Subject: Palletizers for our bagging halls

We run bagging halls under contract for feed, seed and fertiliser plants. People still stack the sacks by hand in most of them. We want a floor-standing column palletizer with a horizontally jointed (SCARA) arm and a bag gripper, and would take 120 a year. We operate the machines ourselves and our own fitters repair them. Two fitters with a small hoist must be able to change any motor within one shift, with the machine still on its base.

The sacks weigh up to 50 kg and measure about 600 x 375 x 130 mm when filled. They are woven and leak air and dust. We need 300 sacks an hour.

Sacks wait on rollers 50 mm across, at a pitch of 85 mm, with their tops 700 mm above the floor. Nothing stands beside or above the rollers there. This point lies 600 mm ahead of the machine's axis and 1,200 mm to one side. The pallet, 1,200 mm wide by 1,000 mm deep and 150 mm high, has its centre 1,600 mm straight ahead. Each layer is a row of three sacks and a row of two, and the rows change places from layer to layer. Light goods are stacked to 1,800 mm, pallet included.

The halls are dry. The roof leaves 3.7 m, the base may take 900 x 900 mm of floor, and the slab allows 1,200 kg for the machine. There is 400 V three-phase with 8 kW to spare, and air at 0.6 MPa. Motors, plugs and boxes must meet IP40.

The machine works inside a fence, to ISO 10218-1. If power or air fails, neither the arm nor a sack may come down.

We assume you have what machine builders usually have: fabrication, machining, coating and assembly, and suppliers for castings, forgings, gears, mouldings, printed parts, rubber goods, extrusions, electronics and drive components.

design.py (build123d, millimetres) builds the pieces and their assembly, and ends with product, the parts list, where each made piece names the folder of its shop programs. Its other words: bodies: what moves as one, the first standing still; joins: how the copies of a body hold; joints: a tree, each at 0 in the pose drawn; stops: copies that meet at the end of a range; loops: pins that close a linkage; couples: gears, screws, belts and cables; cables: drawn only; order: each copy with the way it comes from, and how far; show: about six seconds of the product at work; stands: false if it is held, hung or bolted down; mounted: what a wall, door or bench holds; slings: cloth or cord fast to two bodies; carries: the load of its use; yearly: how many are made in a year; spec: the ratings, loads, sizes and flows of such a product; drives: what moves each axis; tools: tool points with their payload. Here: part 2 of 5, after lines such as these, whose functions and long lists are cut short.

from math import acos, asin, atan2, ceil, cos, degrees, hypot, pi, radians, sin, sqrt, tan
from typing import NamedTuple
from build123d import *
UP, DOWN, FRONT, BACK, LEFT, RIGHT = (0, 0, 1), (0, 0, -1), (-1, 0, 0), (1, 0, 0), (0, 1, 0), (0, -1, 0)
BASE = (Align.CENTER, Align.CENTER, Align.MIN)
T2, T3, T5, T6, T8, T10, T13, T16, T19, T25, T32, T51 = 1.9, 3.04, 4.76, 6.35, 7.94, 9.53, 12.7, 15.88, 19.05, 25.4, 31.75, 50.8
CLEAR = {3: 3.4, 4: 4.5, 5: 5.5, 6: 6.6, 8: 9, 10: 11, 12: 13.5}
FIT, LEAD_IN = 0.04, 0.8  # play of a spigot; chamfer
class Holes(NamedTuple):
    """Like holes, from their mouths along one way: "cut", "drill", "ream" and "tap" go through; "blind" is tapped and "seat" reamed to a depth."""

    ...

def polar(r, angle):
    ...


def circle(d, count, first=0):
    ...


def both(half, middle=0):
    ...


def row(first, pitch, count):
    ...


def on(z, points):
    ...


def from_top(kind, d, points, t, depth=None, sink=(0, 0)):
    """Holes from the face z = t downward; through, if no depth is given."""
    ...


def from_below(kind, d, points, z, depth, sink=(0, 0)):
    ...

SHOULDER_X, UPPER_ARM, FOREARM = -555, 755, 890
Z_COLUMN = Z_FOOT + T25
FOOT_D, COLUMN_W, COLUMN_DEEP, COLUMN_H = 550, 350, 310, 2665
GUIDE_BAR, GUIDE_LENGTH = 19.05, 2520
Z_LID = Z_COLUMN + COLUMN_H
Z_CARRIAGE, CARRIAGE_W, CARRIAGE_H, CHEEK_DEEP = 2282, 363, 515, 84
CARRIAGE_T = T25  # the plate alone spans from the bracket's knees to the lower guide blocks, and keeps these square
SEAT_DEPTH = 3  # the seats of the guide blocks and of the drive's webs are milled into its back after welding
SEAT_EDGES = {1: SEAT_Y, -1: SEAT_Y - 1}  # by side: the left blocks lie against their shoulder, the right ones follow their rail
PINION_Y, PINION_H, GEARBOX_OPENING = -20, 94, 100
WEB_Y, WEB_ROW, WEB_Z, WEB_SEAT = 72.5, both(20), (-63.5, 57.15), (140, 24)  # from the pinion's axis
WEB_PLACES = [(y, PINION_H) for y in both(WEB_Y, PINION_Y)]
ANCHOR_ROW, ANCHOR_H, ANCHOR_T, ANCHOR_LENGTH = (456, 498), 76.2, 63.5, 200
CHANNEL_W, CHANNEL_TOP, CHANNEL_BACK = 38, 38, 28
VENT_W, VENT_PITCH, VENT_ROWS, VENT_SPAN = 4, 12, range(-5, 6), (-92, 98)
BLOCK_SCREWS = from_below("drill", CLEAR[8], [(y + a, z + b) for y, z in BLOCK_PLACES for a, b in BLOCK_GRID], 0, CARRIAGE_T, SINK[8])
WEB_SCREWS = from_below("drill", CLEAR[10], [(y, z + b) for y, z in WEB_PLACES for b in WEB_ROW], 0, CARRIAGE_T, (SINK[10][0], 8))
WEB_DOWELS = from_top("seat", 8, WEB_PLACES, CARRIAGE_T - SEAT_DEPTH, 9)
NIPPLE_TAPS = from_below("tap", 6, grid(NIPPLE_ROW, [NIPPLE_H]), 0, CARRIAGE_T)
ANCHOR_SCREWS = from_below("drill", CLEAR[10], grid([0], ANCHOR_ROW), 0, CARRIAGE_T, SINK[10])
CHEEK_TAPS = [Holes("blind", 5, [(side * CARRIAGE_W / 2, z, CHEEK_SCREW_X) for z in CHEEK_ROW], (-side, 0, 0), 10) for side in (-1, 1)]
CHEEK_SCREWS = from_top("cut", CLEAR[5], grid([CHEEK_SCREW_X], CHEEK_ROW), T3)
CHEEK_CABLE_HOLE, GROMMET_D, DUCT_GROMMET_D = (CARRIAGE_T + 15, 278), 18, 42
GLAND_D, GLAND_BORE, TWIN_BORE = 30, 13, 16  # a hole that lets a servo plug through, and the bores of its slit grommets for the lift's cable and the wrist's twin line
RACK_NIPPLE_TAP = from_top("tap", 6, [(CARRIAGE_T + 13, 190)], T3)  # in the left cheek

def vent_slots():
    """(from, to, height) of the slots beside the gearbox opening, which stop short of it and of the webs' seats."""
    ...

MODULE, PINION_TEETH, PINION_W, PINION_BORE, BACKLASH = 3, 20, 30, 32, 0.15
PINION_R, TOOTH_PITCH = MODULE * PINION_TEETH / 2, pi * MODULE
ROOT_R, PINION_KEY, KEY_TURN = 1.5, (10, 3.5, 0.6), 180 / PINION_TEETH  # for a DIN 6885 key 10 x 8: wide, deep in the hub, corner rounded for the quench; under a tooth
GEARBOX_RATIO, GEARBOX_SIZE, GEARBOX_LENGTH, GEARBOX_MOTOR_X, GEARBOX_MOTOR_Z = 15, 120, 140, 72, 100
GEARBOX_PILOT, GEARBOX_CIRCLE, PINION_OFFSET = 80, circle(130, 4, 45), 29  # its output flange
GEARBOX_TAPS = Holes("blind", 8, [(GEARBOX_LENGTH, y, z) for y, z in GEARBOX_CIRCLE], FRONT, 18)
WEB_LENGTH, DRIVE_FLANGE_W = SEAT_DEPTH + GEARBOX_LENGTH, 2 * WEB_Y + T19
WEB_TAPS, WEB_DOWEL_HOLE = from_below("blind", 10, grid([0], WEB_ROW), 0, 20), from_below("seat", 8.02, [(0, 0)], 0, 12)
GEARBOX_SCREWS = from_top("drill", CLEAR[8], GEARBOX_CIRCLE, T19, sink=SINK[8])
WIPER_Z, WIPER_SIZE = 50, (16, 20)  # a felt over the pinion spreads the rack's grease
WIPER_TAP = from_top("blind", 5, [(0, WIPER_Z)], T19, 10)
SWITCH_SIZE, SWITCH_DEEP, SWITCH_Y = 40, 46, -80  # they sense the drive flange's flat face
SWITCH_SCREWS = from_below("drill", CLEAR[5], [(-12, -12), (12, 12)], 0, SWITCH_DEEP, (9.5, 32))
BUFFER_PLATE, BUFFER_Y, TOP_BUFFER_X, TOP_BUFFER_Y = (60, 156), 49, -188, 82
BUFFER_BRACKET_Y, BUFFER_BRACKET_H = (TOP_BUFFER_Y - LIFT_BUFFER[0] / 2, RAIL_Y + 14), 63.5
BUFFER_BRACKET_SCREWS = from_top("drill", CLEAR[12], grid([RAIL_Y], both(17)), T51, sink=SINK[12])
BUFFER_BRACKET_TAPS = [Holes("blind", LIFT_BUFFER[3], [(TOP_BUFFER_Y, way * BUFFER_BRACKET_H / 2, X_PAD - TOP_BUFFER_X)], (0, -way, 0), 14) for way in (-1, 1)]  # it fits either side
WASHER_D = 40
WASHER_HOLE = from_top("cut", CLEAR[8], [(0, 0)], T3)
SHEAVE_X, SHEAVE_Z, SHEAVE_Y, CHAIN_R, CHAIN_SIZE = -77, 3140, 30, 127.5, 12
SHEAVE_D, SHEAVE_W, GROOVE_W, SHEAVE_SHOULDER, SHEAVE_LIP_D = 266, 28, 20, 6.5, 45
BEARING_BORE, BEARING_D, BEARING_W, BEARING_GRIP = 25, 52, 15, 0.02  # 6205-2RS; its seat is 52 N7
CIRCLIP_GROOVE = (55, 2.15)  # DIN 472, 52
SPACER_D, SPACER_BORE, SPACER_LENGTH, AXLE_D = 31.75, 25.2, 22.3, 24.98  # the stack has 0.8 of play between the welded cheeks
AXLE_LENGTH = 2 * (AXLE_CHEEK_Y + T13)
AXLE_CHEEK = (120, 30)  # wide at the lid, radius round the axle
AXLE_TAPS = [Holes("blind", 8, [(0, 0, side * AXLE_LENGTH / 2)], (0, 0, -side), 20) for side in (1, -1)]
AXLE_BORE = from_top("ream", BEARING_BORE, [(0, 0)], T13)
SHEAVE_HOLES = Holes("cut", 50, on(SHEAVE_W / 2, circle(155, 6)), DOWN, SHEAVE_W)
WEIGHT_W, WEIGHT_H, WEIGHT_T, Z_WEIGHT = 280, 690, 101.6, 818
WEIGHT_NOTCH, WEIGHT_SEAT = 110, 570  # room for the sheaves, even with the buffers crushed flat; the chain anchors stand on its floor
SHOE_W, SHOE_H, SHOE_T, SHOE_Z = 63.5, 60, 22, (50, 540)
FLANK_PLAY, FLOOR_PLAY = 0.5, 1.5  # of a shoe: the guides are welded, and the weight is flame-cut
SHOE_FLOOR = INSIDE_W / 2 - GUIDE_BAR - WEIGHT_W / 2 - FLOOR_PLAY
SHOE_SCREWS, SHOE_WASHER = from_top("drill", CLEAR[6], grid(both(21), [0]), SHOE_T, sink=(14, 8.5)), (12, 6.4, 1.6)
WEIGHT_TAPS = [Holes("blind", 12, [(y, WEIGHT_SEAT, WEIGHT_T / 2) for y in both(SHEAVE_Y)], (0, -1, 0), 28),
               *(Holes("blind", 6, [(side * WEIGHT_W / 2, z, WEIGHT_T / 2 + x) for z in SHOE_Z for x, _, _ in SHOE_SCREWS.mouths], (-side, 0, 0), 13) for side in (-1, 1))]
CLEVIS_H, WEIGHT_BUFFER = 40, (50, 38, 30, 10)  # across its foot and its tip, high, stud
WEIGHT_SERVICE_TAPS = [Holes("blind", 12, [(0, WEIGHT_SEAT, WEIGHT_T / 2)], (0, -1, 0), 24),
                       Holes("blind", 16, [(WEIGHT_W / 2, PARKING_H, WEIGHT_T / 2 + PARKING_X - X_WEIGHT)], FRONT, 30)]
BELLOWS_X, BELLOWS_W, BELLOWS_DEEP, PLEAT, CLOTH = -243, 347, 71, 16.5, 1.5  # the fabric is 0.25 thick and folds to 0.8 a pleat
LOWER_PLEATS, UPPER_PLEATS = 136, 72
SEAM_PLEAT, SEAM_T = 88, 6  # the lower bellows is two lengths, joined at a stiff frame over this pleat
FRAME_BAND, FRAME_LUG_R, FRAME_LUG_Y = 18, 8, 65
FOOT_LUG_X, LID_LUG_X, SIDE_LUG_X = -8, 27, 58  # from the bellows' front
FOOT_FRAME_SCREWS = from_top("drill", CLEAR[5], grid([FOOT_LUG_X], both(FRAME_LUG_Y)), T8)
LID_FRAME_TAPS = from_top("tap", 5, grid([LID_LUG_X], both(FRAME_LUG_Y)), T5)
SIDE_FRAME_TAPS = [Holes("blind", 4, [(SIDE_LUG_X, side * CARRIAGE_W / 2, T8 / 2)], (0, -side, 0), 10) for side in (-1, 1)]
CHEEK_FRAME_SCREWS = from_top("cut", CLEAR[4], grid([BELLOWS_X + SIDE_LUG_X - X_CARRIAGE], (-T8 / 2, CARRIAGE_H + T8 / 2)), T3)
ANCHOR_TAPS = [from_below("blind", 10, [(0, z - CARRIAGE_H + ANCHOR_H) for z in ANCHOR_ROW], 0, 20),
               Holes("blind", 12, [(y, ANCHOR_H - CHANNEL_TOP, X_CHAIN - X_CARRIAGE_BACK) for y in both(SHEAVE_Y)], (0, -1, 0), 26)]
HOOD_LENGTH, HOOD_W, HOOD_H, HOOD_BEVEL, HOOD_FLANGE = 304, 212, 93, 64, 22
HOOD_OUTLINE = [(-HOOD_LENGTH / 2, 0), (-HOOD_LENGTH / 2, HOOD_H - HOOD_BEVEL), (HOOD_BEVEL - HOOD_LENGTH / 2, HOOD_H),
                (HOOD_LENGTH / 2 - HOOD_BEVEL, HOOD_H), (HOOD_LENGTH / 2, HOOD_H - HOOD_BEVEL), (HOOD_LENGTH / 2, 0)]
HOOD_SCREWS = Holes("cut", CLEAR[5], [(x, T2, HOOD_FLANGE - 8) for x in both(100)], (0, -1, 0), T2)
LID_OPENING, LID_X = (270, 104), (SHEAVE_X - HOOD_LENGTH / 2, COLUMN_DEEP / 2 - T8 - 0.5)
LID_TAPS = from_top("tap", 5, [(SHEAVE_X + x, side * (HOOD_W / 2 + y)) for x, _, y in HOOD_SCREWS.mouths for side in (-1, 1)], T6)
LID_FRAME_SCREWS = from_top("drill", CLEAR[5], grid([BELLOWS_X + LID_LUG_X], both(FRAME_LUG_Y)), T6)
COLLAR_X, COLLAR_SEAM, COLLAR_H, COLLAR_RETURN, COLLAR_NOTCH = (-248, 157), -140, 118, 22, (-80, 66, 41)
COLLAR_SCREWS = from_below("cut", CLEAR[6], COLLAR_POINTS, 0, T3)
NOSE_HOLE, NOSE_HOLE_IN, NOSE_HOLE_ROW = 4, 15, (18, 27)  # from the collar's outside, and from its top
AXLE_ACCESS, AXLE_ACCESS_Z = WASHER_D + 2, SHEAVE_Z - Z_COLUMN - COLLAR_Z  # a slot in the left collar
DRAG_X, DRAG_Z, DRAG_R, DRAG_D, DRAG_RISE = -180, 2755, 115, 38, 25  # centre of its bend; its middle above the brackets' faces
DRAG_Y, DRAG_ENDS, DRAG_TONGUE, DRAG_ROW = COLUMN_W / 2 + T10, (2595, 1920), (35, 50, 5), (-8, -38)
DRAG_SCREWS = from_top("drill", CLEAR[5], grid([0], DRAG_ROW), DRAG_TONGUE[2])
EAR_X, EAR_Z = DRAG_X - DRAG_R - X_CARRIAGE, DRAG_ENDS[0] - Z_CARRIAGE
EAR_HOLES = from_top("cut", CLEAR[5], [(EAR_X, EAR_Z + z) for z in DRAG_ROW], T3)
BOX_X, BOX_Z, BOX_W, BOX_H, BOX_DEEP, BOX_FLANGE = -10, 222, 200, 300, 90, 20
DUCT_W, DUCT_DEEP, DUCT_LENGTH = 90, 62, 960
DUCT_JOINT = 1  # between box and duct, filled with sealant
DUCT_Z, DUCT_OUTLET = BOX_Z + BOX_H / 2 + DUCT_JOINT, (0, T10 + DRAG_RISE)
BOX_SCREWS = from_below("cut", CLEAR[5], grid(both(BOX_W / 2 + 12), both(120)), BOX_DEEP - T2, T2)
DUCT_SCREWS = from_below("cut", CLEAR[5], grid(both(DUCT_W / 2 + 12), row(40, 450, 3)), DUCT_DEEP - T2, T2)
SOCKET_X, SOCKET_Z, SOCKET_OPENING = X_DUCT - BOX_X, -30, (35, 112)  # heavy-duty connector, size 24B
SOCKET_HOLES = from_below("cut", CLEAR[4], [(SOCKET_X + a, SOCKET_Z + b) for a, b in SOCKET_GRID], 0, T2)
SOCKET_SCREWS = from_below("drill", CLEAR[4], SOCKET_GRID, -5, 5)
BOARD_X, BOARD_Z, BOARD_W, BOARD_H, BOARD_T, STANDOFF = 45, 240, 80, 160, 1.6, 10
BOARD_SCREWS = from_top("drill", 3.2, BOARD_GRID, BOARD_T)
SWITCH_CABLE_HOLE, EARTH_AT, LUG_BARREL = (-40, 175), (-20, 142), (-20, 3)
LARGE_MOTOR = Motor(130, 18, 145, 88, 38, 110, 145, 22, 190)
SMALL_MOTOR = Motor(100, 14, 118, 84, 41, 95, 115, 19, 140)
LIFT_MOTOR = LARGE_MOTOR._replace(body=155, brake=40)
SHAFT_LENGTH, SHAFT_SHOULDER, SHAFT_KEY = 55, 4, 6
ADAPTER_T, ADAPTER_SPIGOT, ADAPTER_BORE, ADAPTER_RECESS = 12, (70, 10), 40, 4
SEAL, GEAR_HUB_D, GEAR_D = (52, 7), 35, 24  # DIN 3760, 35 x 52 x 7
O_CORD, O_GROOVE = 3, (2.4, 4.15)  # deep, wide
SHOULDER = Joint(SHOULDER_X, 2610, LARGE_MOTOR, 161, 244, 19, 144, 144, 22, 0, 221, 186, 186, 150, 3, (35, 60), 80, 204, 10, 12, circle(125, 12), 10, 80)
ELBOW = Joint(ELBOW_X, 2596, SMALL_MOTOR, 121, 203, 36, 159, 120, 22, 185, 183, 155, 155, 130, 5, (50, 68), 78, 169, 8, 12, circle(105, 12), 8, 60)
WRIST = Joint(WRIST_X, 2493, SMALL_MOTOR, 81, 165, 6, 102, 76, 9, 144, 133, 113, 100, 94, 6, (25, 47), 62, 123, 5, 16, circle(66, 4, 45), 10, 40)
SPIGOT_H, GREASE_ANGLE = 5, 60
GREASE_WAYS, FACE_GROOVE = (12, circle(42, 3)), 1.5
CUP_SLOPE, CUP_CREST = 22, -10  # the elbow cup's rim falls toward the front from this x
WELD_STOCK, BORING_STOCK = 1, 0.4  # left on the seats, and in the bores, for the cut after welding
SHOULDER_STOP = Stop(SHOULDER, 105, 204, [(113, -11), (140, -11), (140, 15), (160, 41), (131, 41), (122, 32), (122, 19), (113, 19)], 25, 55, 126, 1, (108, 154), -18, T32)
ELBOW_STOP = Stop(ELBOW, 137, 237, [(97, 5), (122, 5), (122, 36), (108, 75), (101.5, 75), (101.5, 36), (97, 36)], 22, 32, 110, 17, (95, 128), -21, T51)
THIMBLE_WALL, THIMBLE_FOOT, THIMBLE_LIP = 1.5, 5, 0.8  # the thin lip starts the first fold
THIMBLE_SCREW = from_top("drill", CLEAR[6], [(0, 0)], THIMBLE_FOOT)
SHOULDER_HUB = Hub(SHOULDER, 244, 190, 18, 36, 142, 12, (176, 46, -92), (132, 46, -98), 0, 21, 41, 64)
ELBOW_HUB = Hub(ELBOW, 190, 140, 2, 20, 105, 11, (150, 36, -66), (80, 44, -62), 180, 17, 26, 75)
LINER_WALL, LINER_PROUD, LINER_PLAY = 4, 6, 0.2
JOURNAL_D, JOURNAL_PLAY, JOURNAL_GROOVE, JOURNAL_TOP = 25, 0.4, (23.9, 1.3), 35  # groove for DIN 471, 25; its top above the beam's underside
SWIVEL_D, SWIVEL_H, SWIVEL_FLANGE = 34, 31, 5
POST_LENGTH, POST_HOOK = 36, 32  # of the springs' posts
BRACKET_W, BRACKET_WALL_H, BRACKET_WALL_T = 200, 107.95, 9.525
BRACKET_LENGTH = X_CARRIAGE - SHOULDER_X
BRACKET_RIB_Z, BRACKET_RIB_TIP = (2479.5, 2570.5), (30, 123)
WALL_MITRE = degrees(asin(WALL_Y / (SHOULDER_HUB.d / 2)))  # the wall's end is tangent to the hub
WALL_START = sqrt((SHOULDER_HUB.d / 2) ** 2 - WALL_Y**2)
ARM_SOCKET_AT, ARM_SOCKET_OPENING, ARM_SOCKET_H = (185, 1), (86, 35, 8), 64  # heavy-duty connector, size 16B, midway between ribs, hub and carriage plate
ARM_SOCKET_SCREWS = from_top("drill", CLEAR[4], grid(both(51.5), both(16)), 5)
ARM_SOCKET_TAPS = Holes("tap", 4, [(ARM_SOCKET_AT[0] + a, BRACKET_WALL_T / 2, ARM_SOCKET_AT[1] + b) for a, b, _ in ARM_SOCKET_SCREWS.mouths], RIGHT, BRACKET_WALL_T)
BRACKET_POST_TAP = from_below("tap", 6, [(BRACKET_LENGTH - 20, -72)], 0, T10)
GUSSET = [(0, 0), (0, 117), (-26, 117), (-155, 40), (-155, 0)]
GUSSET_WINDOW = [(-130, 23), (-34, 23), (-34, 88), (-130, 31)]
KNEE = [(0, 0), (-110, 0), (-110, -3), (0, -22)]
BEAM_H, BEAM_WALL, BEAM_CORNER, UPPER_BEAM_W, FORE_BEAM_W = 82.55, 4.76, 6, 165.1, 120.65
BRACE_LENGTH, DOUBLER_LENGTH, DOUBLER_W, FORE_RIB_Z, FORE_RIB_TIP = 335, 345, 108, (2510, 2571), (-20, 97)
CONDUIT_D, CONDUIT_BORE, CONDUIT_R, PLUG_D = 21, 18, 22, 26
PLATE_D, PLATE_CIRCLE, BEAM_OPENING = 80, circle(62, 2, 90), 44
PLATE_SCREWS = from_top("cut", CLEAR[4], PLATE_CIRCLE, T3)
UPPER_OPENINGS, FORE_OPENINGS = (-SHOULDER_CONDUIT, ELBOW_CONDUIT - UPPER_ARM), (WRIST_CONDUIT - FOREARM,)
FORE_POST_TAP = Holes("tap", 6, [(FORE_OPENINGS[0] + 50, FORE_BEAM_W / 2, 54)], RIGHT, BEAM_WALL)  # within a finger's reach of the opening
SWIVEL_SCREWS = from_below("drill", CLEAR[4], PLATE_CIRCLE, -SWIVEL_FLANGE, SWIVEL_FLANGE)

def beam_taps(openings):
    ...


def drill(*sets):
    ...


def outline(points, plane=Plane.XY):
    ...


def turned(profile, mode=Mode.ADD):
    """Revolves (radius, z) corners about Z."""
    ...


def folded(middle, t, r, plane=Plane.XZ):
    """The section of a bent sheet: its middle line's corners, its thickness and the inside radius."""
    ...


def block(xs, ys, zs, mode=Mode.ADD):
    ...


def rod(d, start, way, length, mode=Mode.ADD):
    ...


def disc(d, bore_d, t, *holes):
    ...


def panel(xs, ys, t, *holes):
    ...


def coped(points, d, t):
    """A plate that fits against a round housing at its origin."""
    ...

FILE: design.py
def rubber_buffer(d, tip_d, high, thread):
    with BuildPart() as buffer:
        turned([(0, 0), (d / 2, 0), (d / 2, 5), (tip_d / 2, high), (0, high)])
        rod(thread, (0, 0, 0), DOWN, thread)
    return buffer.part


def make_buffer_bracket():
    return panel(BUFFER_BRACKET_Y, both(BUFFER_BRACKET_H / 2), T51, BUFFER_BRACKET_SCREWS, *BUFFER_BRACKET_TAPS)


def make_overtravel_switch():
    with BuildPart() as switch:
        Box(SWITCH_SIZE, SWITCH_SIZE, SWITCH_DEEP, align=BASE)
        fillet(switch.edges().filter_by(Axis.Z), 2)
        drill(SWITCH_SCREWS)
    return switch.part


# ================================================================ Counterweight, cap and hood
def make_counterweight():
    with BuildPart() as weight:
        block(both(WEIGHT_W / 2), (0, WEIGHT_H), (0, WEIGHT_T))
        block(both(WEIGHT_NOTCH / 2), (WEIGHT_SEAT, WEIGHT_H), (0, WEIGHT_T), Mode.SUBTRACT)
        drill(*WEIGHT_TAPS, *WEIGHT_SERVICE_TAPS)
    return weight.part


def make_weight_shoe():
    with BuildPart() as shoe:
        Box(SHOE_W, SHOE_H, SHOE_T, align=BASE)
        block(both(GUIDE_BAR / 2 + FLANK_PLAY), both(SHOE_H / 2), (SHOE_FLOOR, SHOE_T), Mode.SUBTRACT)
        drill(SHOE_SCREWS)
    return shoe.part


def make_chain_anchor():
    with BuildPart() as anchor:
        rod(12, (0, 0, -22), UP, 32)
        block(both(7), both(9), (10, CLEVIS_H))
        for y in both(3.5):  # the comb that takes the chain's leaves
            block(both(7), both(2, y), (20, CLEVIS_H), Mode.SUBTRACT)
        rod(5, (0, -9, CLEVIS_H - 7), LEFT, 18)
    return anchor.part


def make_lid():
    with BuildPart() as lid:
        block(LID_X, both(COLUMN_W / 2), (0, T6))
        with BuildSketch():
            with Locations((SHEAVE_X - 2, 0)):
                RectangleRounded(*LID_OPENING, 6)
        extrude(amount=T6, mode=Mode.SUBTRACT)
        drill(LID_TAPS, LID_FRAME_SCREWS)
    return lid.part


def make_axle_cheek():
    (width, r), top = AXLE_CHEEK, Z_LID - SHEAVE_Z
    with BuildPart() as cheek:
        extrude(outline([polar(r, 205), polar(r, -25), (width / 2, top), (-width / 2, top)]), T13, dir=UP)
        rod(2 * r, (0, 0, 0), UP, T13)
        drill(AXLE_BORE)
    return cheek.part


def collar(access=False):
    with BuildPart() as plate:
        block((COLLAR_SEAM, COLLAR_X[1]), (0, COLLAR_H), (0, T3))
        block(COLLAR_NOTCH[:2], (0, COLLAR_NOTCH[2]), (0, T3), Mode.SUBTRACT)
        if access:
            block(both(AXLE_ACCESS / 2, SHEAVE_X), (0, AXLE_ACCESS_Z), (0, T3), Mode.SUBTRACT)
            rod(AXLE_ACCESS, (SHEAVE_X, AXLE_ACCESS_Z, 0), UP, T3, Mode.SUBTRACT)
        drill(COLLAR_SCREWS)
    return plate.part


def make_left_collar():
    return collar(access=True)


def make_right_collar():
    return collar()


COLLAR_MIDDLE = [(COLLAR_SEAM, T3 / 2), (COLLAR_X[0] + T3 / 2, T3 / 2), (COLLAR_X[0] + T3 / 2, COLLAR_RETURN)]


def nose_holes(up):
    return Holes("cut", NOSE_HOLE, [(COLLAR_X[0], up * (COLLAR_H / 2 - down), NOSE_HOLE_IN) for down in NOSE_HOLE_ROW], BACK, T3)


def collar_nose(up):
    """It turns round the corner of the bellows; its top lies toward +y or -y."""
    with BuildPart() as nose:
        extrude(folded(COLLAR_MIDDLE, T3, T3), COLLAR_H / 2, both=True)
        drill(nose_holes(up))
    return nose.part


def make_left_collar_nose():
    return collar_nose(1)


def make_right_collar_nose():
    return collar_nose(-1)


def sheave_profile():
    half, tread, seat = SHEAVE_W / 2, CHAIN_R - CHAIN_SIZE / 2, (BEARING_D - BEARING_GRIP) / 2
    (clip_d, clip_w), clip = CIRCLIP_GROOVE, BEARING_W / 2
    return [(SHEAVE_LIP_D / 2, -half), (SHEAVE_D / 2, -half), (SHEAVE_D / 2, -GROOVE_W / 2), (tread, -GROOVE_W / 2), (tread, GROOVE_W / 2),
            (SHEAVE_D / 2, GROOVE_W / 2), (SHEAVE_D / 2, half), (seat + LEAD_IN, half), (seat, half - LEAD_IN), (seat, clip + clip_w),
            (clip_d / 2, clip + clip_w), (clip_d / 2, clip), (seat, clip), (seat, -clip), (SHEAVE_LIP_D / 2, -clip)]


def make_sheave():
    with BuildPart() as sheave:
        turned(sheave_profile())
        drill(SHEAVE_HOLES)
    return sheave.part


def axle_profile():
    r, end = AXLE_D / 2, AXLE_LENGTH / 2
    return [(0, -end), (r - LEAD_IN, -end), (r, LEAD_IN - end), (r, end - LEAD_IN), (r - LEAD_IN, end), (0, end)]


def make_sheave_axle():
    with BuildPart() as axle:
        turned(axle_profile())
        drill(*AXLE_TAPS)
    return axle.part


def make_sheave_spacer():
    return disc(SPACER_D, SPACER_BORE, SPACER_LENGTH)


def make_end_washer():
    return disc(WASHER_D, 0, T3, WASHER_HOLE)


def make_circlip():
    """DIN 472, 52 x 2."""
    with BuildPart() as clip:
        turned([(23.5, 0), (CIRCLIP_GROOVE[0] / 2, 0), (CIRCLIP_GROOVE[0] / 2, 2), (23.5, 2)])
        block((0, 30), both(4), (0, 2), Mode.SUBTRACT)
    return clip.part


def hood_middle():
    """The middle line of the hood's sheet, with its roof on z = 0 to T2."""
    inset = T2 / 2 * tan(radians(22.5))
    (wide, _), (_, eave), (narrow, _) = HOOD_OUTLINE[:3]
    left = [(wide + T2 / 2, T2 - HOOD_H), (wide + T2 / 2, T2 - HOOD_H + eave - inset), (narrow + inset, T2 / 2)]
    return left + [(-x, z) for x, z in reversed(left)]


def make_hood():
    with BuildPart() as hood:
        extrude(folded(hood_middle(), T2, T2), HOOD_W / 2, both=True)
    return hood.part


HOOD_SIDE_MIDDLE = [(HOOD_H, T2 / 2), (T2 / 2, T2 / 2), (T2 / 2, HOOD_FLANGE)]


def make_hood_side():
    with BuildPart() as side:
        extrude(folded(HOOD_SIDE_MIDDLE, T2, T2, Plane.YZ), HOOD_LENGTH / 2, both=True)
        extrude(outline(HOOD_OUTLINE), HOOD_FLANGE, dir=UP, mode=Mode.INTERSECT)
        drill(HOOD_SCREWS)
    return side.part


# ================================================================ Bellows, drag chain and electrics
def channel(inset, band, deep=BELLOWS_DEEP):
    """A U that opens toward +x."""
    out, inner = BELLOWS_W / 2 - inset, BELLOWS_W / 2 - inset - band
    return [(inset, -out), (deep, -out), (deep, -inner), (inset + band, -inner), (inset + band, inner), (deep, inner), (deep, out), (inset, out)]


def bellows(height, pleats, *seams):
    """Coated fabric, with a flat fold at each end that is glued to its frame."""
    step = (height - 2 * CLOTH) / (2 * pleats)
    folds = [Wire.make_polygon(on(CLOTH + k * step, channel(PLEAT * (k % 2), CLOTH))) for k in range(2 * pleats + 1)]
    with BuildPart() as cover:
        add(Solid.make_loft(folds, ruled=True), clean=False)
        for z in (0, height - CLOTH):
            extrude(outline(channel(0, FRAME_BAND), Plane.XY.offset(z)), CLOTH, dir=UP, clean=False)
        for pleat in seams:
            extrude(outline(channel(-1, FRAME_BAND), Plane.XY.offset(CLOTH + 2 * pleat * step - SEAM_T / 2)), SEAM_T, dir=UP, clean=False)
    return cover.part


def make_lower_bellows():
    return bellows(Z_CARRIAGE - Z_COLUMN - 2 * T8, LOWER_PLEATS, SEAM_PLEAT)


def make_upper_bellows():
    return bellows(Z_LID - Z_CARRIAGE - CARRIAGE_H - T8 - T5, UPPER_PLEATS)


def lugged_frame(t, holes):
    with BuildPart() as frame:
        extrude(outline(channel(0, FRAME_BAND)), t, dir=UP)
        for x, y, _ in holes.mouths:
            block((FRAME_BAND / 2, x), both(FRAME_LUG_R, y), (0, t))
            rod(2 * FRAME_LUG_R, (x, y, 0), UP, t)
        drill(holes)
    return frame.part


def make_bellows_frame():
    return lugged_frame(T5, LID_FRAME_TAPS)


def make_foot_frame():
    return lugged_frame(T8, FOOT_FRAME_SCREWS)


def make_carriage_frame():
    with BuildPart() as frame:
        extrude(outline(channel(0, FRAME_BAND, SIDE_LUG_X + FRAME_LUG_R)), T8, dir=UP)  # its legs end with their lugs, 6 clear of the raw rail pads
        for side in (-1, 1):
            block(both(FRAME_LUG_R, SIDE_LUG_X), (side * BELLOWS_W / 2, side * CARRIAGE_W / 2), (0, T8))
        drill(*SIDE_FRAME_TAPS)
    return frame.part


def make_drag_chain_bracket():
    """The end of a round drag chain: a tongue on z = 0, and a collar round the last link."""
    wide, long, thick = DRAG_TONGUE
    with BuildPart() as bracket:
        block(both(wide / 2), (-long, 20), (0, thick))
        rod(DRAG_D + 8, (0, 0, DRAG_RISE), LEFT, 20)
        rod(DRAG_D, (0, 0, DRAG_RISE), LEFT, 20, Mode.SUBTRACT)
        drill(DRAG_SCREWS)
    return bracket.part


def hat(width, deep):
    """The middle line of a hat section whose crown lies on z = 0."""
    left = [(-width / 2 - BOX_FLANGE, deep - T2 / 2), (T2 / 2 - width / 2, deep - T2 / 2), (T2 / 2 - width / 2, T2 / 2)]
    return left + [(-x, z) for x, z in reversed(left)]


def make_cable_duct():
    with BuildPart() as duct:
        extrude(folded(hat(DUCT_W, DUCT_DEEP), T2, T2), DUCT_LENGTH, dir=LEFT)
        drill(DUCT_SCREWS)
    return duct.part


def make_junction_box():
    with BuildPart() as box:
        extrude(folded(hat(BOX_W, BOX_DEEP), T2, T2), BOX_H / 2, both=True)
        block(both(SOCKET_OPENING[0] / 2, SOCKET_X), both(SOCKET_OPENING[1] / 2, SOCKET_Z), (0, T2), Mode.SUBTRACT)
        drill(BOX_SCREWS, SOCKET_HOLES)
    return box.part


def hat_end(width, deep):
    """The sheet that closes the end of a hat section; its weld also fills the corners at the column."""
    with BuildPart() as end:
        with BuildSketch() as sketch:
            Rectangle(width - 2 * T2, deep - T2, align=(Align.CENTER, Align.MIN))
            fillet(sketch.vertices().group_by(Axis.Y)[-1], T2)
        extrude(amount=T2)
    return end.part


def make_box_floor():
    return hat_end(BOX_W, BOX_DEEP)


def make_box_roof():
    with BuildPart() as roof:
        add(hat_end(BOX_W, BOX_DEEP))
        block(both(DUCT_W / 2 - 10, SOCKET_X), (0, DUCT_DEEP - 4), (0, T2), Mode.SUBTRACT)
    return roof.part


def make_duct_cap():
    with BuildPart() as cap:
        add(hat_end(DUCT_W, DUCT_DEEP))
        drill(from_top("cut", DUCT_GROMMET_D, [DUCT_OUTLET], T2))
    return cap.part


def make_duct_seal():
    """A bead of sealant between the box's roof and the duct's end."""
    with BuildPart() as seal:
        block(both(DUCT_W / 2), (0, DUCT_DEEP), (0, DUCT_JOINT))
        block(both(DUCT_W / 2 - 4), (0, DUCT_DEEP - 4), (0, DUCT_JOINT), Mode.SUBTRACT)
    return seal.part


def make_earth_lug():
    """DIN 46234, M6; its barrel looks toward -x."""
    end, height = LUG_BARREL
    with BuildPart() as lug:
        rod(11, (0, 0, 0), UP, 1)
        block((end, 0), both(2.5), (0, 1))
        rod(5, (end, 0, height), BACK, 8)
        rod(6.5, (0, 0, 0), UP, 1, Mode.SUBTRACT)
    return lug.part


def make_base_connector():
    """Bulkhead housing 24B with keyed servo, signal and air modules; it faces -z."""
    with BuildPart() as socket:
        block(both(21.5), both(70), (-5, 0))
        block(both(19), both(58), (-28, -5))
        block(both(SOCKET_OPENING[0] / 2 - 0.5), both(SOCKET_OPENING[1] / 2 - 0.5), (0, 6))
        block(both(16), both(55), (-28, -18), Mode.SUBTRACT)
        block((13, 16), (40, 46), (-28, -18))
        drill(SOCKET_SCREWS)
    return socket.part


def make_arm_connector():
    """Bulkhead housing 16B with its hood, and a locking lever at each end; it faces +z."""
    long, wide, corner = ARM_SOCKET_OPENING
    with BuildPart() as socket:
        block(both(56.5), both(21.5), (0, 5))
        block(both(46.5), both(21.5), (5, ARM_SOCKET_H))
        fillet(socket.edges().filter_by(Axis.Z), 3)
        for way in (-1, 1):
            block((way * 30, way * 46.5), both(24), (16, 36))
            block((way * 46.5, way * 56.5), both(10), (30, 36))
        with BuildSketch():
            RectangleRounded(long - 1, wide - 1, corner)
        extrude(amount=-BRACKET_WALL_T)
        drill(ARM_SOCKET_SCREWS)
    return socket.part


def make_spring_post():
    """It is screwed in from outside, and takes a spring's hook in the groove at its tip."""
    with BuildPart() as post:
        turned([(0, 3), (4, 3), (5, 1), (5, 0), (3, 0), (3, -T10), (2.4, -T10), (2.4, 1 - POST_HOOK), (1.6, 1 - POST_HOOK), (1.6, -1 - POST_HOOK), (2.4, -1 - POST_HOOK),
                (2.4, -POST_LENGTH), (0, -POST_LENGTH)])
        with BuildSketch(Plane.XY.offset(3)):
            RegularPolygon(1.5, 6, major_radius=False)
        extrude(amount=-2, mode=Mode.SUBTRACT)
    return post.part


def make_interface_board():
    return panel(both(BOARD_W / 2), both(BOARD_H / 2), BOARD_T, BOARD_SCREWS)


def make_standoff():
    with BuildPart() as standoff:
        with BuildSketch():
            RegularPolygon(2.75, 6, major_radius=False)
        extrude(amount=STANDOFF)
        rod(3, (0, 0, 0), DOWN, 6)
        rod(3, (0, 0, STANDOFF), DOWN, 7, Mode.SUBTRACT)
    return standoff.part

# ================================================================ Carriage
def make_carriage_plate():
    with BuildPart() as plate:
        block(both(CARRIAGE_W / 2), (0, CARRIAGE_H), (0, CARRIAGE_T))
        with BuildSketch():
            with Locations((PINION_Y, PINION_H)):
                Circle(GEARBOX_OPENING / 2)
            for a, b, z in vent_slots():
                with Locations(((a + b) / 2, z)):
                    SlotCenterToCenter(b - a, VENT_W)
        extrude(amount=CARRIAGE_T, mode=Mode.SUBTRACT)
        with BuildSketch(Plane.XY.offset(CARRIAGE_T)):
            with Locations(*((side * (edge + CARRIAGE_W / 4), CARRIAGE_H / 2) for side, edge in SEAT_EDGES.items())):
                Rectangle(CARRIAGE_W / 2, CARRIAGE_H)
            with Locations(*WEB_PLACES):
                SlotOverall(*WEB_SEAT, rotation=90)
        extrude(amount=-SEAT_DEPTH, mode=Mode.SUBTRACT)
        drill(BLOCK_SCREWS, WEB_SCREWS, WEB_DOWELS, NIPPLE_TAPS, ANCHOR_SCREWS, *CHEEK_TAPS)
    return plate.part


def cheek():
    with BuildPart() as plate:
        block((0, CHEEK_DEEP), (0, CARRIAGE_H), (0, T3))
        for x, z, _ in CHEEK_FRAME_SCREWS.mouths:  # lobes for the bellows' frames
            rod(2 * FRAME_LUG_R - 2, (x, z, 0), UP, T3)
        drill(CHEEK_SCREWS, CHEEK_FRAME_SCREWS)
    return plate.part


def make_right_cheek():
    return cheek()


def make_left_cheek():
    with BuildPart() as plate:
        add(cheek())
        block((EAR_X - DRAG_TONGUE[0] / 2, 0), (EAR_Z - DRAG_TONGUE[1], EAR_Z), (0, T3))  # ear for the drag chain
        drill(EAR_HOLES, RACK_NIPPLE_TAP, from_top("cut", GLAND_D, [CHEEK_CABLE_HOLE], T3))
    return plate.part


def grommet(d, t, bore_d, *bores):
    """For a hole of this diameter in a wall from z = 0 to t; without a bore it is a plug, which may have smaller holes."""
    r, inner = d / 2, bore_d / 2
    with BuildPart() as ring:
        turned([(inner, -3), (r - 0.5, -3), (r + 0.8, -0.1), (r, -0.1), (r, t), (r + 2.5, t), (r + 2, t + 2), (inner, t + 2)])
        drill(*bores)
    return ring.part


def make_grease_nipple():
    """DIN 71412 A, M6."""
    with BuildPart() as nipple:
        with BuildSketch():
            RegularPolygon(3.5, 6, major_radius=False)
        extrude(amount=3)
        turned([(0, -5.5), (3, -5.5), (3, 3), (2.2, 5), (2.2, 6), (3.25, 7.5), (2, 10), (0, 10)])
    return nipple.part


def make_drive_web():
    return panel(both(T19 / 2), WEB_Z, WEB_LENGTH, WEB_TAPS, WEB_DOWEL_HOLE)


def make_buffer_plate():
    return panel(both(BUFFER_PLATE[0] / 2), both(BUFFER_PLATE[1] / 2), T13)


def make_drive_flange():
    with BuildPart() as flange:
        block(both(DRIVE_FLANGE_W / 2), both(GEARBOX_SIZE / 2), (0, T19))
        rod(GEARBOX_PILOT, (0, 0, 0), UP, T19, Mode.SUBTRACT)
        drill(GEARBOX_SCREWS, WIPER_TAP)
    return flange.part


WIPER_SCREW = from_top("drill", CLEAR[5], [(0, 0)], 8)


def make_pinion_wiper():
    """A holder on the drive flange, whose felt lies over the pinion's teeth."""
    (wide, high), start = WIPER_SIZE, PINION_OFFSET - T19
    with BuildPart() as wiper:
        block(both(wide / 2), both(high / 2), (0, WIPER_SCREW.depth))
        block(both(wide / 2), (-high / 2, -6), (0, start + PINION_W))
        block(both(wide / 2 - 2), (PINION_R + MODULE - WIPER_Z, -high / 2), (start + 1, start + PINION_W - 1))
        drill(WIPER_SCREW)
    return wiper.part


def make_anchor_block():
    with BuildPart() as anchor:
        block(both(ANCHOR_LENGTH / 2), (0, ANCHOR_H), (0, ANCHOR_T))
        for y in both(SHEAVE_Y):
            block(both(CHANNEL_W / 2, y), (ANCHOR_H - CHANNEL_TOP, ANCHOR_H), (0, ANCHOR_T), Mode.SUBTRACT)
            block(both(CHANNEL_W / 2, y), (0, ANCHOR_H), (ANCHOR_T - CHANNEL_BACK, ANCHOR_T), Mode.SUBTRACT)
        drill(*ANCHOR_TAPS)
    return anchor.part


def make_bracket_plate():
    return coped([(WALL_START - 2, -BRACKET_W / 2), (BRACKET_LENGTH, -BRACKET_W / 2), (BRACKET_LENGTH, BRACKET_W / 2), (WALL_START - 2, BRACKET_W / 2)], SHOULDER_HUB.d, T10)


def make_bracket_floor():
    with BuildPart() as floor:
        add(make_bracket_plate())
        drill(BRACKET_POST_TAP)
    return floor.part


def bracket_wall():
    """Its outer face looks toward +y."""
    half, lean = BRACKET_WALL_T / 2, BRACKET_WALL_T / 2 * tan(radians(WALL_MITRE))
    with BuildPart() as wall:
        extrude(outline([(WALL_START + lean, -half), (BRACKET_LENGTH, -half), (BRACKET_LENGTH, half), (WALL_START - lean, half)]), BRACKET_WALL_H / 2, both=True)
    return wall.part


def make_right_wall():
    return bracket_wall()


def make_left_wall():
    with BuildPart() as wall:
        add(bracket_wall())
        with BuildSketch(Plane.XZ):
            with Locations(ARM_SOCKET_AT):
                RectangleRounded(*ARM_SOCKET_OPENING)
        extrude(amount=BRACKET_WALL_T, both=True, mode=Mode.SUBTRACT)
        drill(ARM_SOCKET_TAPS)
    return wall.part


def make_bracket_rib():
    return coped([(BRACKET_RIB_TIP[0], BRACKET_W / 2), (BRACKET_LENGTH, BRACKET_W / 2), (BRACKET_LENGTH, CARRIAGE_W / 2), BRACKET_RIB_TIP], SHOULDER_HUB.d, T10)


def make_gusset():
    with BuildPart() as gusset:
        with BuildSketch():
            add(outline(GUSSET))
            with BuildSketch(mode=Mode.SUBTRACT) as window:
                add(outline(GUSSET_WINDOW))
                fillet(window.vertices(), 3)
        extrude(amount=T19, dir=UP)
    return gusset.part


def make_knee():
    with BuildPart() as knee:
        extrude(outline(KNEE), T19, dir=UP)
    return knee.part


def make_pinion():
    """Involute teeth; a gap lies on +x."""
    base, tip, root = PINION_R * cos(radians(20)), PINION_R + MODULE, PINION_R - 1.25 * MODULE
    involute = lambda r: tan(acos(base / r)) - acos(base / r)
    half = lambda r: degrees((TOOTH_PITCH / 2 - BACKLASH) / (2 * PINION_R) + involute(PINION_R) - involute(r))
    radii = [base + (tip - base) * k / 5 for k in range(6)]
    step = 360 / PINION_TEETH
    with BuildPart() as pinion:
        with BuildSketch() as wheel:
            with BuildLine():
                for middle in row(step / 2, step, PINION_TEETH):
                    for side in (-1, 1):
                        Line(polar(root, middle + side * half(base)), polar(base, middle + side * half(base)))
                        Spline(*(polar(r, middle + side * half(r)) for r in radii))
                    CenterArc((0, 0), tip, middle - half(tip), 2 * half(tip))
                    CenterArc((0, 0), root, middle + half(base), step - 2 * half(base))
            make_face()
            fillet([corner for corner in wheel.vertices() if hypot(corner.X, corner.Y) < root + 0.01], ROOT_R)
        extrude(amount=PINION_W, dir=UP)
        turned([(0, 0), (PINION_BORE / 2 + LEAD_IN, 0), (PINION_BORE / 2, LEAD_IN), (PINION_BORE / 2, PINION_W), (0, PINION_W)], Mode.SUBTRACT)
        wide, deep, corner = PINION_KEY
        with BuildSketch():
            RectangleRounded(PINION_BORE / 2 + deep, wide, corner, rotation=KEY_TURN, align=(Align.MIN, Align.CENTER))
        extrude(amount=PINION_W, mode=Mode.SUBTRACT)
    return pinion.part


GEARBOX_MOTOR_TAPS = from_top("blind", 8, [(GEARBOX_MOTOR_X + x, y) for x, y in circle(LIFT_MOTOR.screw_circle, 4, 45)], GEARBOX_MOTOR_Z, 16)


def make_gearbox():
    """Right-angle planetary gearbox; its rear cover looks through the carriage's back at x = 0, and its output runs along +x."""
    half = GEARBOX_SIZE / 2
    with BuildPart() as case:
        block((2, GEARBOX_LENGTH), both(half), both(half))
        chamfer(case.edges().filter_by(Axis.X), 6)
        rod(GEARBOX_OPENING - 2, (2, 0, 0), FRONT, T19 - 1)
        rod(GEARBOX_PILOT - FIT, (GEARBOX_LENGTH, 0, 0), BACK, PINION_OFFSET - 5)
        chamfer(case.faces().sort_by(Axis.X)[-1].edges(), LEAD_IN)
        block(both(LIFT_MOTOR.size / 2, GEARBOX_MOTOR_X), both(LIFT_MOTOR.size / 2), (half, GEARBOX_MOTOR_Z))
        rod(LIFT_MOTOR.pilot_d, (GEARBOX_MOTOR_X, 0, GEARBOX_MOTOR_Z), DOWN, ADAPTER_RECESS, Mode.SUBTRACT)
        rod(50.06, (GEARBOX_MOTOR_X, 0, GEARBOX_MOTOR_Z), DOWN, GEARBOX_MOTOR_Z, Mode.SUBTRACT)
        rod(62.2, (GEARBOX_MOTOR_X, 0, GEARBOX_MOTOR_Z - 15.9), DOWN, 16.2, Mode.SUBTRACT)
        rod(40.06, (29.9, 0, 0), BACK, GEARBOX_LENGTH, Mode.SUBTRACT)
        rod(90.4, (99.9, 0, 0), BACK, 32.2, Mode.SUBTRACT)
        drill(GEARBOX_TAPS, GEARBOX_MOTOR_TAPS)
    return case.part


def make_gearbox_output():
    """Along z from the carriage's back: planet carrier, shaft and key."""
    seat = GEARBOX_LENGTH + PINION_OFFSET
    with BuildPart() as shaft:
        turned([(0, 30), (20, 30), (20, 100), (45, 100), (45, 132), (20, 132), (20, seat), (PINION_BORE / 2 - 0.01, seat),
                (PINION_BORE / 2 - 0.01, seat + PINION_W - 1), (0, seat + PINION_W - 1)])
        block((0, PINION_BORE / 2 + 3), both(PINION_KEY[0] / 2 - 0.01), (seat, seat + PINION_W - 1))
        rod(8, (0, 0, seat + PINION_W - 1), DOWN, 19, Mode.SUBTRACT)
    return shaft.part


def keyed_bore(motor, top):
    rod(motor.shaft_d + 0.02, (0, 0, top), DOWN, SHAFT_LENGTH - SHAFT_SHOULDER + 1, Mode.SUBTRACT)
    block((0, motor.shaft_d / 2 + 2.8), both(SHAFT_KEY / 2 + 0.01), (top - SHAFT_LENGTH + SHAFT_SHOULDER, top), Mode.SUBTRACT)


def make_gearbox_input():
    """Keyed hub, its bearing and the bevel pinion, from the motor's face down."""
    with BuildPart() as hub:
        turned([(0, -SHAFT_SHOULDER), (25, -SHAFT_SHOULDER), (25, -16), (31, -16), (31, -32), (25, -32), (25, -66), (12, 21 - GEARBOX_MOTOR_Z), (0, 21 - GEARBOX_MOTOR_Z)])
        keyed_bore(LIFT_MOTOR, -SHAFT_SHOULDER)
    return hub.part


# ================================================================ Servo motors
def rotor_sizes(motor):
    """Diameter, lower and upper end of the magnet drum."""
    return round(motor.size * 0.55), 30, motor.body - 20


def stator(motor):
    half, corners = motor.size / 2, circle(motor.screw_circle, 4, 45)
    drum_d, low, high = rotor_sizes(motor)
    with BuildPart() as case:
        with BuildSketch():
            Rectangle(motor.size, motor.size)
            Circle(motor.screw_circle / 2 + 9, mode=Mode.INTERSECT)
        extrude(amount=motor.flange)
        with BuildSketch(Plane.XY.offset(motor.flange)):
            Rectangle(motor.size, motor.size)
            Circle(motor.screw_circle / 2 + 7, mode=Mode.INTERSECT)
            with Locations(*corners):  # room for the screws and their key
                Circle(9, mode=Mode.SUBTRACT)
            with PolarLocations(half, 4):  # cooling grooves
                with Locations(*((0, k * motor.size / 100) for k in (-25, -14, 14, 25))):
                    Rectangle(6, motor.size / 20, mode=Mode.SUBTRACT)
        extrude(amount=motor.body - motor.flange)
        rod(motor.pilot_d - FIT, (0, 0, 0), DOWN, ADAPTER_RECESS - 1)
        rod(32, (half - 4, 0, motor.body - 24), BACK, 28)  # second socket, capped
        rod(26, (half + 24, 0, motor.body - 24), BACK, 14)
        rod(25.06, (0, 0, -ADAPTER_RECESS), UP, motor.body + ADAPTER_RECESS, Mode.SUBTRACT)
        rod(drum_d + 1, (0, 0, low - 0.1), UP, high - low + 0.2, Mode.SUBTRACT)
        drill(motor.screws)
    return case.part


def rotor(motor):
    drum_d, low, high = rotor_sizes(motor)
    top, r = motor.body + motor.brake, motor.shaft_d / 2
    with BuildPart() as shaft:
        turned([(0, -SHAFT_LENGTH), (r - LEAD_IN, -SHAFT_LENGTH), (r, LEAD_IN - SHAFT_LENGTH), (r, -SHAFT_SHOULDER), (12.5, -SHAFT_SHOULDER), (12.5, low),
                (drum_d / 2, low), (drum_d / 2, high), (12.5, high), (12.5, top), (5, top), (5, top + 18), (0, top + 18)])
        block((0, r + 2.5), both(SHAFT_KEY / 2), (5 - SHAFT_LENGTH, -10))
        rod(6, (0, 0, -SHAFT_LENGTH), UP, 18, Mode.SUBTRACT)
    return shaft.part


def encoder(motor):
    low, (reach, height) = motor.body + motor.brake, motor.socket
    with BuildPart() as cap:
        with BuildSketch(Plane.XY.offset(low)):
            Circle(motor.cap_d / 2)
            with PolarLocations(motor.cap_d / 2 + 1, 4, 45):
                Circle(7, mode=Mode.SUBTRACT)
        extrude(amount=motor.cap)
        chamfer(cap.faces().sort_by(Axis.Z)[-1].edges(), 1.5)
        rod(PLUG_D, (reach, 0, height), FRONT, 20)
        rod(10.2, (0, 0, low), UP, 20, Mode.SUBTRACT)
    return cap.part


def make_lift_motor():
    return stator(LIFT_MOTOR)


def make_lift_rotor():
    return rotor(LIFT_MOTOR)


def make_lift_brake():
    with BuildPart() as brake:
        turned([(12.6, LIFT_MOTOR.body), (60, LIFT_MOTOR.body), (60, LIFT_MOTOR.body + LIFT_MOTOR.brake), (12.6, LIFT_MOTOR.body + LIFT_MOTOR.brake)])
    return brake.part


def make_lift_encoder():
    return encoder(LIFT_MOTOR)


def make_shoulder_motor():
    return stator(LARGE_MOTOR)


def make_shoulder_rotor():
    return rotor(LARGE_MOTOR)


def make_shoulder_encoder():
    return encoder(LARGE_MOTOR)


def make_arm_motor():
    return stator(SMALL_MOTOR)


def make_arm_rotor():
    return rotor(SMALL_MOTOR)


def make_arm_encoder():
    return encoder(SMALL_MOTOR)


# ================================================================ Reducers, housings and adapters
def carrier_profile(joint, play):
    """The outside of a reducer's output carrier, with the waist in which the main bearings run."""
    r, waist = joint.output_d / 2 + play, joint.output_d / 2 - 6 + play
    low, high = joint.flange[0] + play, joint.flange[1] - 4 - play
    return [(r, 0), (r, low), (waist, low), (waist, high), (r - 2, high), (r - 2, joint.length - 2 + play)]


def reducer_case(joint):
    (low, high), pilot, (deep, wide) = joint.flange, joint.pilot_d / 2 - FIT / 2, O_GROOVE
    with BuildPart() as case:
        turned([(0, joint.nose), (joint.neck_d / 2, joint.nose), (joint.neck_d / 2, low), (joint.case_d / 2, low), (joint.case_d / 2, high), (pilot, high),
                (pilot, high + 2), (pilot - deep, high + 2), (pilot - deep, high + 2 + wide), (pilot, high + 2 + wide), (pilot, joint.length), (0, joint.length)])
        turned([(0, 0), *carrier_profile(joint, 0.04), (joint.output_d / 2 - 2, joint.length), (0, joint.length)], Mode.SUBTRACT)
        drill(joint.case_screws)
    return case.part


def gear_end(joint):
    """Where the input gear's teeth end, inside the carrier."""
    return min(joint.seat + ADAPTER_T - SHAFT_LENGTH - 14, joint.length - 22)


def reducer_output(joint):
    """Open from its recess to its top; an O-ring in its face keeps the grease from the screws."""
    r, recess, (deep, wide), (way_d, ways) = joint.spigot_d / 2, SPIGOT_H + 1, O_GROOVE, GREASE_WAYS
    mouth, mesh, low, high, groove = GEAR_HUB_D / 2 + 0.5, GEAR_D / 2 + 0.3, gear_end(joint), gear_end(joint) + 6, r + FACE_GROOVE
    with BuildPart() as carrier:
        turned([(mouth, recess), (r, recess), (r, 0), (groove, 0), (groove, deep), (groove + wide, deep), (groove + wide, 0), *carrier_profile(joint, 0),
                (mouth, joint.length - 2), (mouth, high), (mesh, high), (mesh, low), (mouth, low)])
        drill(joint.output_taps, from_below("cut", way_d, ways, recess, joint.length))
    return carrier.part


def input_gear(joint):
    top, end = joint.seat + ADAPTER_T - SHAFT_SHOULDER, gear_end(joint)
    hub = top - SHAFT_LENGTH - 1
    with BuildPart() as gear:
        turned([(CLEAR[6] / 2, end), (GEAR_D / 2, end), (GEAR_D / 2, hub - 2), (GEAR_HUB_D / 2, hub + 2), (GEAR_HUB_D / 2, top), (CLEAR[6] / 2, top)])
        keyed_bore(joint.motor, top)
    return gear.part


def housing_profile(joint, stock=0):
    """With stock on the reducer's seat and pilot, it is the blank that is welded."""
    r, skirt, pilot, spigot = joint.d / 2, joint.case_d / 2 + 1, joint.pilot_d / 2, ADAPTER_SPIGOT[0] / 2
    shoulder, roof = joint.flange[1], joint.seat - joint.web
    cup = [(joint.cup_d / 2, joint.high), (joint.cup_d / 2, joint.seat)] if joint.cup_d else []
    step = [] if stock else [(pilot - WELD_STOCK, joint.runout), (pilot, joint.runout)]
    small = BORING_STOCK if stock else 0
    return [(skirt + LEAD_IN, joint.low), (r - LEAD_IN, joint.low), (r, joint.low + LEAD_IN), (r, joint.high - LEAD_IN), (r - LEAD_IN, joint.high), *cup,
            (spigot + 1, joint.seat), (spigot - small, joint.seat - 1.7 * (1 + small)), (spigot - small, roof), (pilot - WELD_STOCK, roof), *step,
            (pilot - stock, shoulder + 1.7 * (1 + stock)), (pilot + 1 + stock / 1.7, shoulder - stock), (skirt, shoulder - stock), (skirt, joint.low + LEAD_IN)]


def make_shoulder_housing():
    with BuildPart() as housing:
        turned(housing_profile(SHOULDER))
        drill(SHOULDER.case_taps, SHOULDER.motor_taps, SHOULDER.grease_hole)
    return housing.part


def make_elbow_housing():
    with BuildPart() as housing:
        turned(housing_profile(ELBOW))
        split(bisect_by=Plane((CUP_CREST, 0, ELBOW.high), z_dir=(-sin(radians(CUP_SLOPE)), 0, cos(radians(CUP_SLOPE)))), keep=Keep.BOTTOM)
        drill(ELBOW.case_taps, ELBOW.motor_taps, ELBOW.grease_hole)
    return housing.part


def make_wrist_housing():
    with BuildPart() as housing:
        turned(housing_profile(WRIST))
        drill(WRIST.case_taps, WRIST.motor_taps, WRIST.grease_hole)
    return housing.part


O_RING_Z = -4  # of the adapter's spigot


def adapter_profile(motor):
    r, spigot, low, pilot, seal = motor.adapter_d / 2, (ADAPTER_SPIGOT[0] - FIT) / 2, -ADAPTER_SPIGOT[1], motor.pilot_d / 2, SEAL[0] / 2
    (deep, wide), floor = O_GROOVE, ADAPTER_T - ADAPTER_RECESS
    groove = [(spigot, O_RING_Z - wide / 2), (spigot - deep, O_RING_Z - wide / 2), (spigot - deep, O_RING_Z + wide / 2), (spigot, O_RING_Z + wide / 2)]
    return [(ADAPTER_BORE / 2, low), (spigot - LEAD_IN, low), (spigot, low + LEAD_IN), *groove, (spigot, 0), (r, 0), (r, ADAPTER_T - LEAD_IN), (r - LEAD_IN, ADAPTER_T),
            (pilot + LEAD_IN, ADAPTER_T), (pilot, ADAPTER_T - LEAD_IN), (pilot, floor), (seal + LEAD_IN, floor), (seal, floor - LEAD_IN), (seal, 0), (ADAPTER_BORE / 2, 0)]


def adapter_holes(motor):
    return from_top("drill", CLEAR[8], circle(motor.screw_circle, 4, 45), ADAPTER_T)


def adapter(motor):
    with BuildPart() as plate:
        turned(adapter_profile(motor))
        drill(adapter_holes(motor))
    return plate.part


def make_large_adapter():
    return adapter(LARGE_MOTOR)


def make_small_adapter():
    return adapter(SMALL_MOTOR)


def make_shaft_seal():
    r, lip = SEAL[0] / 2 + 0.1, GEAR_HUB_D / 2
    with BuildPart() as seal:
        turned([(r, 0), (r, SEAL[1]), (lip + 1.5, SEAL[1]), (lip - 0.2, 2), (lip + 1.5, 1), (lip + 3.5, 5), (r - 2, 5), (r - 2, 0)])
    return seal.part


def hub_profile(hub, stock=0):
    """With stock on the reducer's face and spigot, it is the blank that is welded."""
    r, spigot, inner = hub.d / 2, (hub.joint.spigot_d - FIT) / 2, hub.d / 2 - hub.wall
    return [(0, -hub.top), (inner, -hub.top), (inner, -hub.depth), (r, -hub.depth), (r, -hub.boss - LEAD_IN), (r - LEAD_IN, -hub.boss), (hub.boss_d / 2, -hub.boss),
            (hub.boss_d / 2, stock), (spigot + stock, stock), (spigot + stock, SPIGOT_H - LEAD_IN - stock), (spigot - LEAD_IN, SPIGOT_H), (0, SPIGOT_H)]


def hub_cup(hub):
    """The harness's slot looks toward -x, the passage into the link toward +x."""
    with BuildPart() as cup:
        turned(hub_profile(hub))
        for (long, high, z), way in ((hub.slot, FRONT), (hub.passage, BACK)):
            with BuildSketch(Plane.YZ):
                with Locations((0, z)):
                    SlotOverall(long, high)
            extrude(amount=hub.d / 2, dir=way, mode=Mode.SUBTRACT)
        drill(hub.screws, hub.clamping_holes, *hub.taps)
    return cup.part


def make_shoulder_hub():
    return hub_cup(SHOULDER_HUB)


def make_elbow_hub():
    return hub_cup(ELBOW_HUB)


def make_shoulder_cover():
    return disc(SHOULDER_HUB.d - 1, 0, T3, SHOULDER_HUB.cover_screws)


def make_elbow_cover():
    return disc(ELBOW_HUB.d - 1, 0, T3, ELBOW_HUB.cover_screws)


def horn(hub):
    """About the z axis, and as high as the liner's opening; the harness lies in its groove."""
    floor, half = hub.bend - hub.sleeve / 2, hub.slot[1] / 2 - LINER_WALL
    with BuildPart() as spool:
        with BuildSketch(Plane.XZ):
            with BuildLine():
                groove = ThreePointArc((floor + 0.8 * half, -half), (floor, 0), (floor + 0.8 * half, half))
                Polyline(groove @ 1, (0, half), (0, -half), groove @ 0)
            make_face()
        revolve(axis=Axis.Z)
    return spool.part


def slot_liner(hub):
    """It is pushed into the hub's slot, on z = 0: a roof and a floor with two hollow horns between them, whose tongues lie on the hub's outside."""
    (long, high, _), outer, spool = hub.slot, (hub.d + LINER_PLAY) / 2, horn(hub)
    with BuildPart() as liner:
        with BuildSketch(Plane.YZ):
            SlotOverall(long - LINER_PLAY, high - LINER_PLAY)
        extrude(amount=outer, dir=FRONT)
        Cylinder(outer, high, mode=Mode.INTERSECT)
        with Locations(*hub.horns):
            Cylinder(hub.bend - hub.sleeve / 2 - LINER_WALL, high, mode=Mode.SUBTRACT)
        with BuildPart():
            Cylinder(outer + LINER_PROUD, high - 4 * LINER_WALL, 2 * hub.wrap, rotation=(0, 0, 180 - hub.wrap), align=(None, None, Align.CENTER))
            Cylinder(outer, high, mode=Mode.SUBTRACT)
        with BuildPart(mode=Mode.SUBTRACT):
            Box(2 * hub.d, 2 * hub.d, high - 2 * LINER_WALL)
            with Locations(*hub.horns):
                add(spool, mode=Mode.SUBTRACT)
    return liner.part


def make_shoulder_liner():
    return slot_liner(SHOULDER_HUB)


def make_elbow_liner():
    return slot_liner(ELBOW_HUB)


def stop_block(stop):
    """An arc about the joint's axis at its origin."""
    inner, outer = stop.block_r
    with BuildPart() as arc:
        add(disc(2 * outer, 2 * inner, stop.block_t))
        for end in stop.ends:
            split(bisect_by=Plane(end), keep=Keep.BOTTOM)
        drill(*stop.taps)
    return arc.part


def make_stop_block():
    return stop_block(SHOULDER_STOP)


def make_elbow_stop_block():
    return stop_block(ELBOW_STOP)


def stop_lug(stop):
    with BuildPart() as lug:
        extrude(outline(stop.lug), T25, dir=UP)
    return lug.part


def make_shoulder_stop_lug():
    return stop_lug(SHOULDER_STOP)


def make_elbow_stop_lug():
    return stop_lug(ELBOW_STOP)


def thimble_profile(stop):
    r, inner, hole = stop.d / 2, stop.d / 2 - THIMBLE_WALL, THIMBLE_SCREW.d / 2
    return [(hole, 0), (r, 0), (r, stop.length), (r - THIMBLE_LIP, stop.length), (inner, stop.length - 3), (inner, THIMBLE_FOOT), (hole, THIMBLE_FOOT)]


def thimble(stop):
    with BuildPart() as cup:
        turned(thimble_profile(stop))
    return cup.part


def make_shoulder_thimble():
    return thimble(SHOULDER_STOP)


def make_elbow_thimble():
    return thimble(ELBOW_STOP)


# ================================================================ Beams and conduits
def beam_ends(width, root_d, tip_d):
    """How far from the two axes the sawn tube begins: where its side walls' outer faces meet the housings."""
    return [round(sqrt((d / 2) ** 2 - (width / 2) ** 2)) + 3 for d in (root_d, tip_d)]


def beam(width, length, root_d, tip_d, openings):
    """Rectangular tube from the axis at its origin toward -x, coped to both housings."""
    root, tip = beam_ends(width, root_d, tip_d)
    with BuildPart() as tube:
        with BuildSketch(Plane.YZ.offset(-root)):
            with Locations((0, BEAM_H / 2)):
                RectangleRounded(width, BEAM_H, BEAM_CORNER)
                RectangleRounded(width - 2 * BEAM_WALL, BEAM_H - 2 * BEAM_WALL, BEAM_CORNER - BEAM_WALL, mode=Mode.SUBTRACT)
        extrude(amount=length - root - tip, dir=FRONT)
        for x, d in ((0, root_d), (-length, tip_d), *((x, BEAM_OPENING) for x in openings)):
            rod(d, (x, 0, 0), UP, BEAM_H, Mode.SUBTRACT)
        drill(*beam_taps(openings))
    return tube.part


UPPER_BEAM = (UPPER_BEAM_W, UPPER_ARM, SHOULDER.d, ELBOW.d, UPPER_OPENINGS)
FORE_BEAM = (FORE_BEAM_W, FOREARM, ELBOW_HUB.d, WRIST.d, FORE_OPENINGS)


def make_upper_beam():
    return beam(*UPPER_BEAM)


def make_forearm_beam():
    with BuildPart() as tube:
        add(beam(*FORE_BEAM))
        drill(FORE_POST_TAP)
    return tube.part


def make_forearm_rib():
    side = FORE_BEAM_W / 2
    return coped([(FORE_RIB_TIP[0], side), FORE_RIB_TIP, (-BRACE_LENGTH, side + 7), (-BRACE_LENGTH, side)], ELBOW_HUB.d, T6)


def make_doubler():
    return coped([(0, -DOUBLER_W / 2), (0, DOUBLER_W / 2), (-DOUBLER_LENGTH, DOUBLER_W / 2), (-DOUBLER_LENGTH, -DOUBLER_W / 2)], ELBOW_HUB.d, T16)


def make_conduit_plate():
    return disc(PLATE_D, GLAND_D, T3, PLATE_SCREWS)


def make_conduit_gland():
    """Slit; it holds a conduit or sleeve in its plate, which lies on z = 0 to T3."""
    grip = CONDUIT_D / 2 - 0.2
    with BuildPart() as gland:
        turned([(grip, -7), (GLAND_D / 2 - 0.5, -7), (GLAND_D / 2 + 0.7, -0.1), (GLAND_D / 2, -0.1), (GLAND_D / 2, T3), (GLAND_D / 2 + 2, T3), (GLAND_D / 2 + 1, T3 + 3), (grip, T3 + 3)])
    return gland.part


def swivel_profile():
    """Its flange lies under z = 0, and its pilot in the beam's opening."""
    inner, pilot = (JOURNAL_D + JOURNAL_PLAY) / 2, BEAM_OPENING / 2 - 0.2
    return [(inner + LEAD_IN, -SWIVEL_FLANGE), (PLATE_D / 2, -SWIVEL_FLANGE), (PLATE_D / 2, 0), (pilot, 0), (pilot, BEAM_WALL), (SWIVEL_D / 2, 2 * BEAM_WALL), (SWIVEL_D / 2, SWIVEL_H),
            (inner, SWIVEL_H), (inner, LEAD_IN - SWIVEL_FLANGE)]


def make_swivel_bush():
    with BuildPart() as bush:
        turned(swivel_profile())
        drill(SWIVEL_SCREWS)
    return bush.part
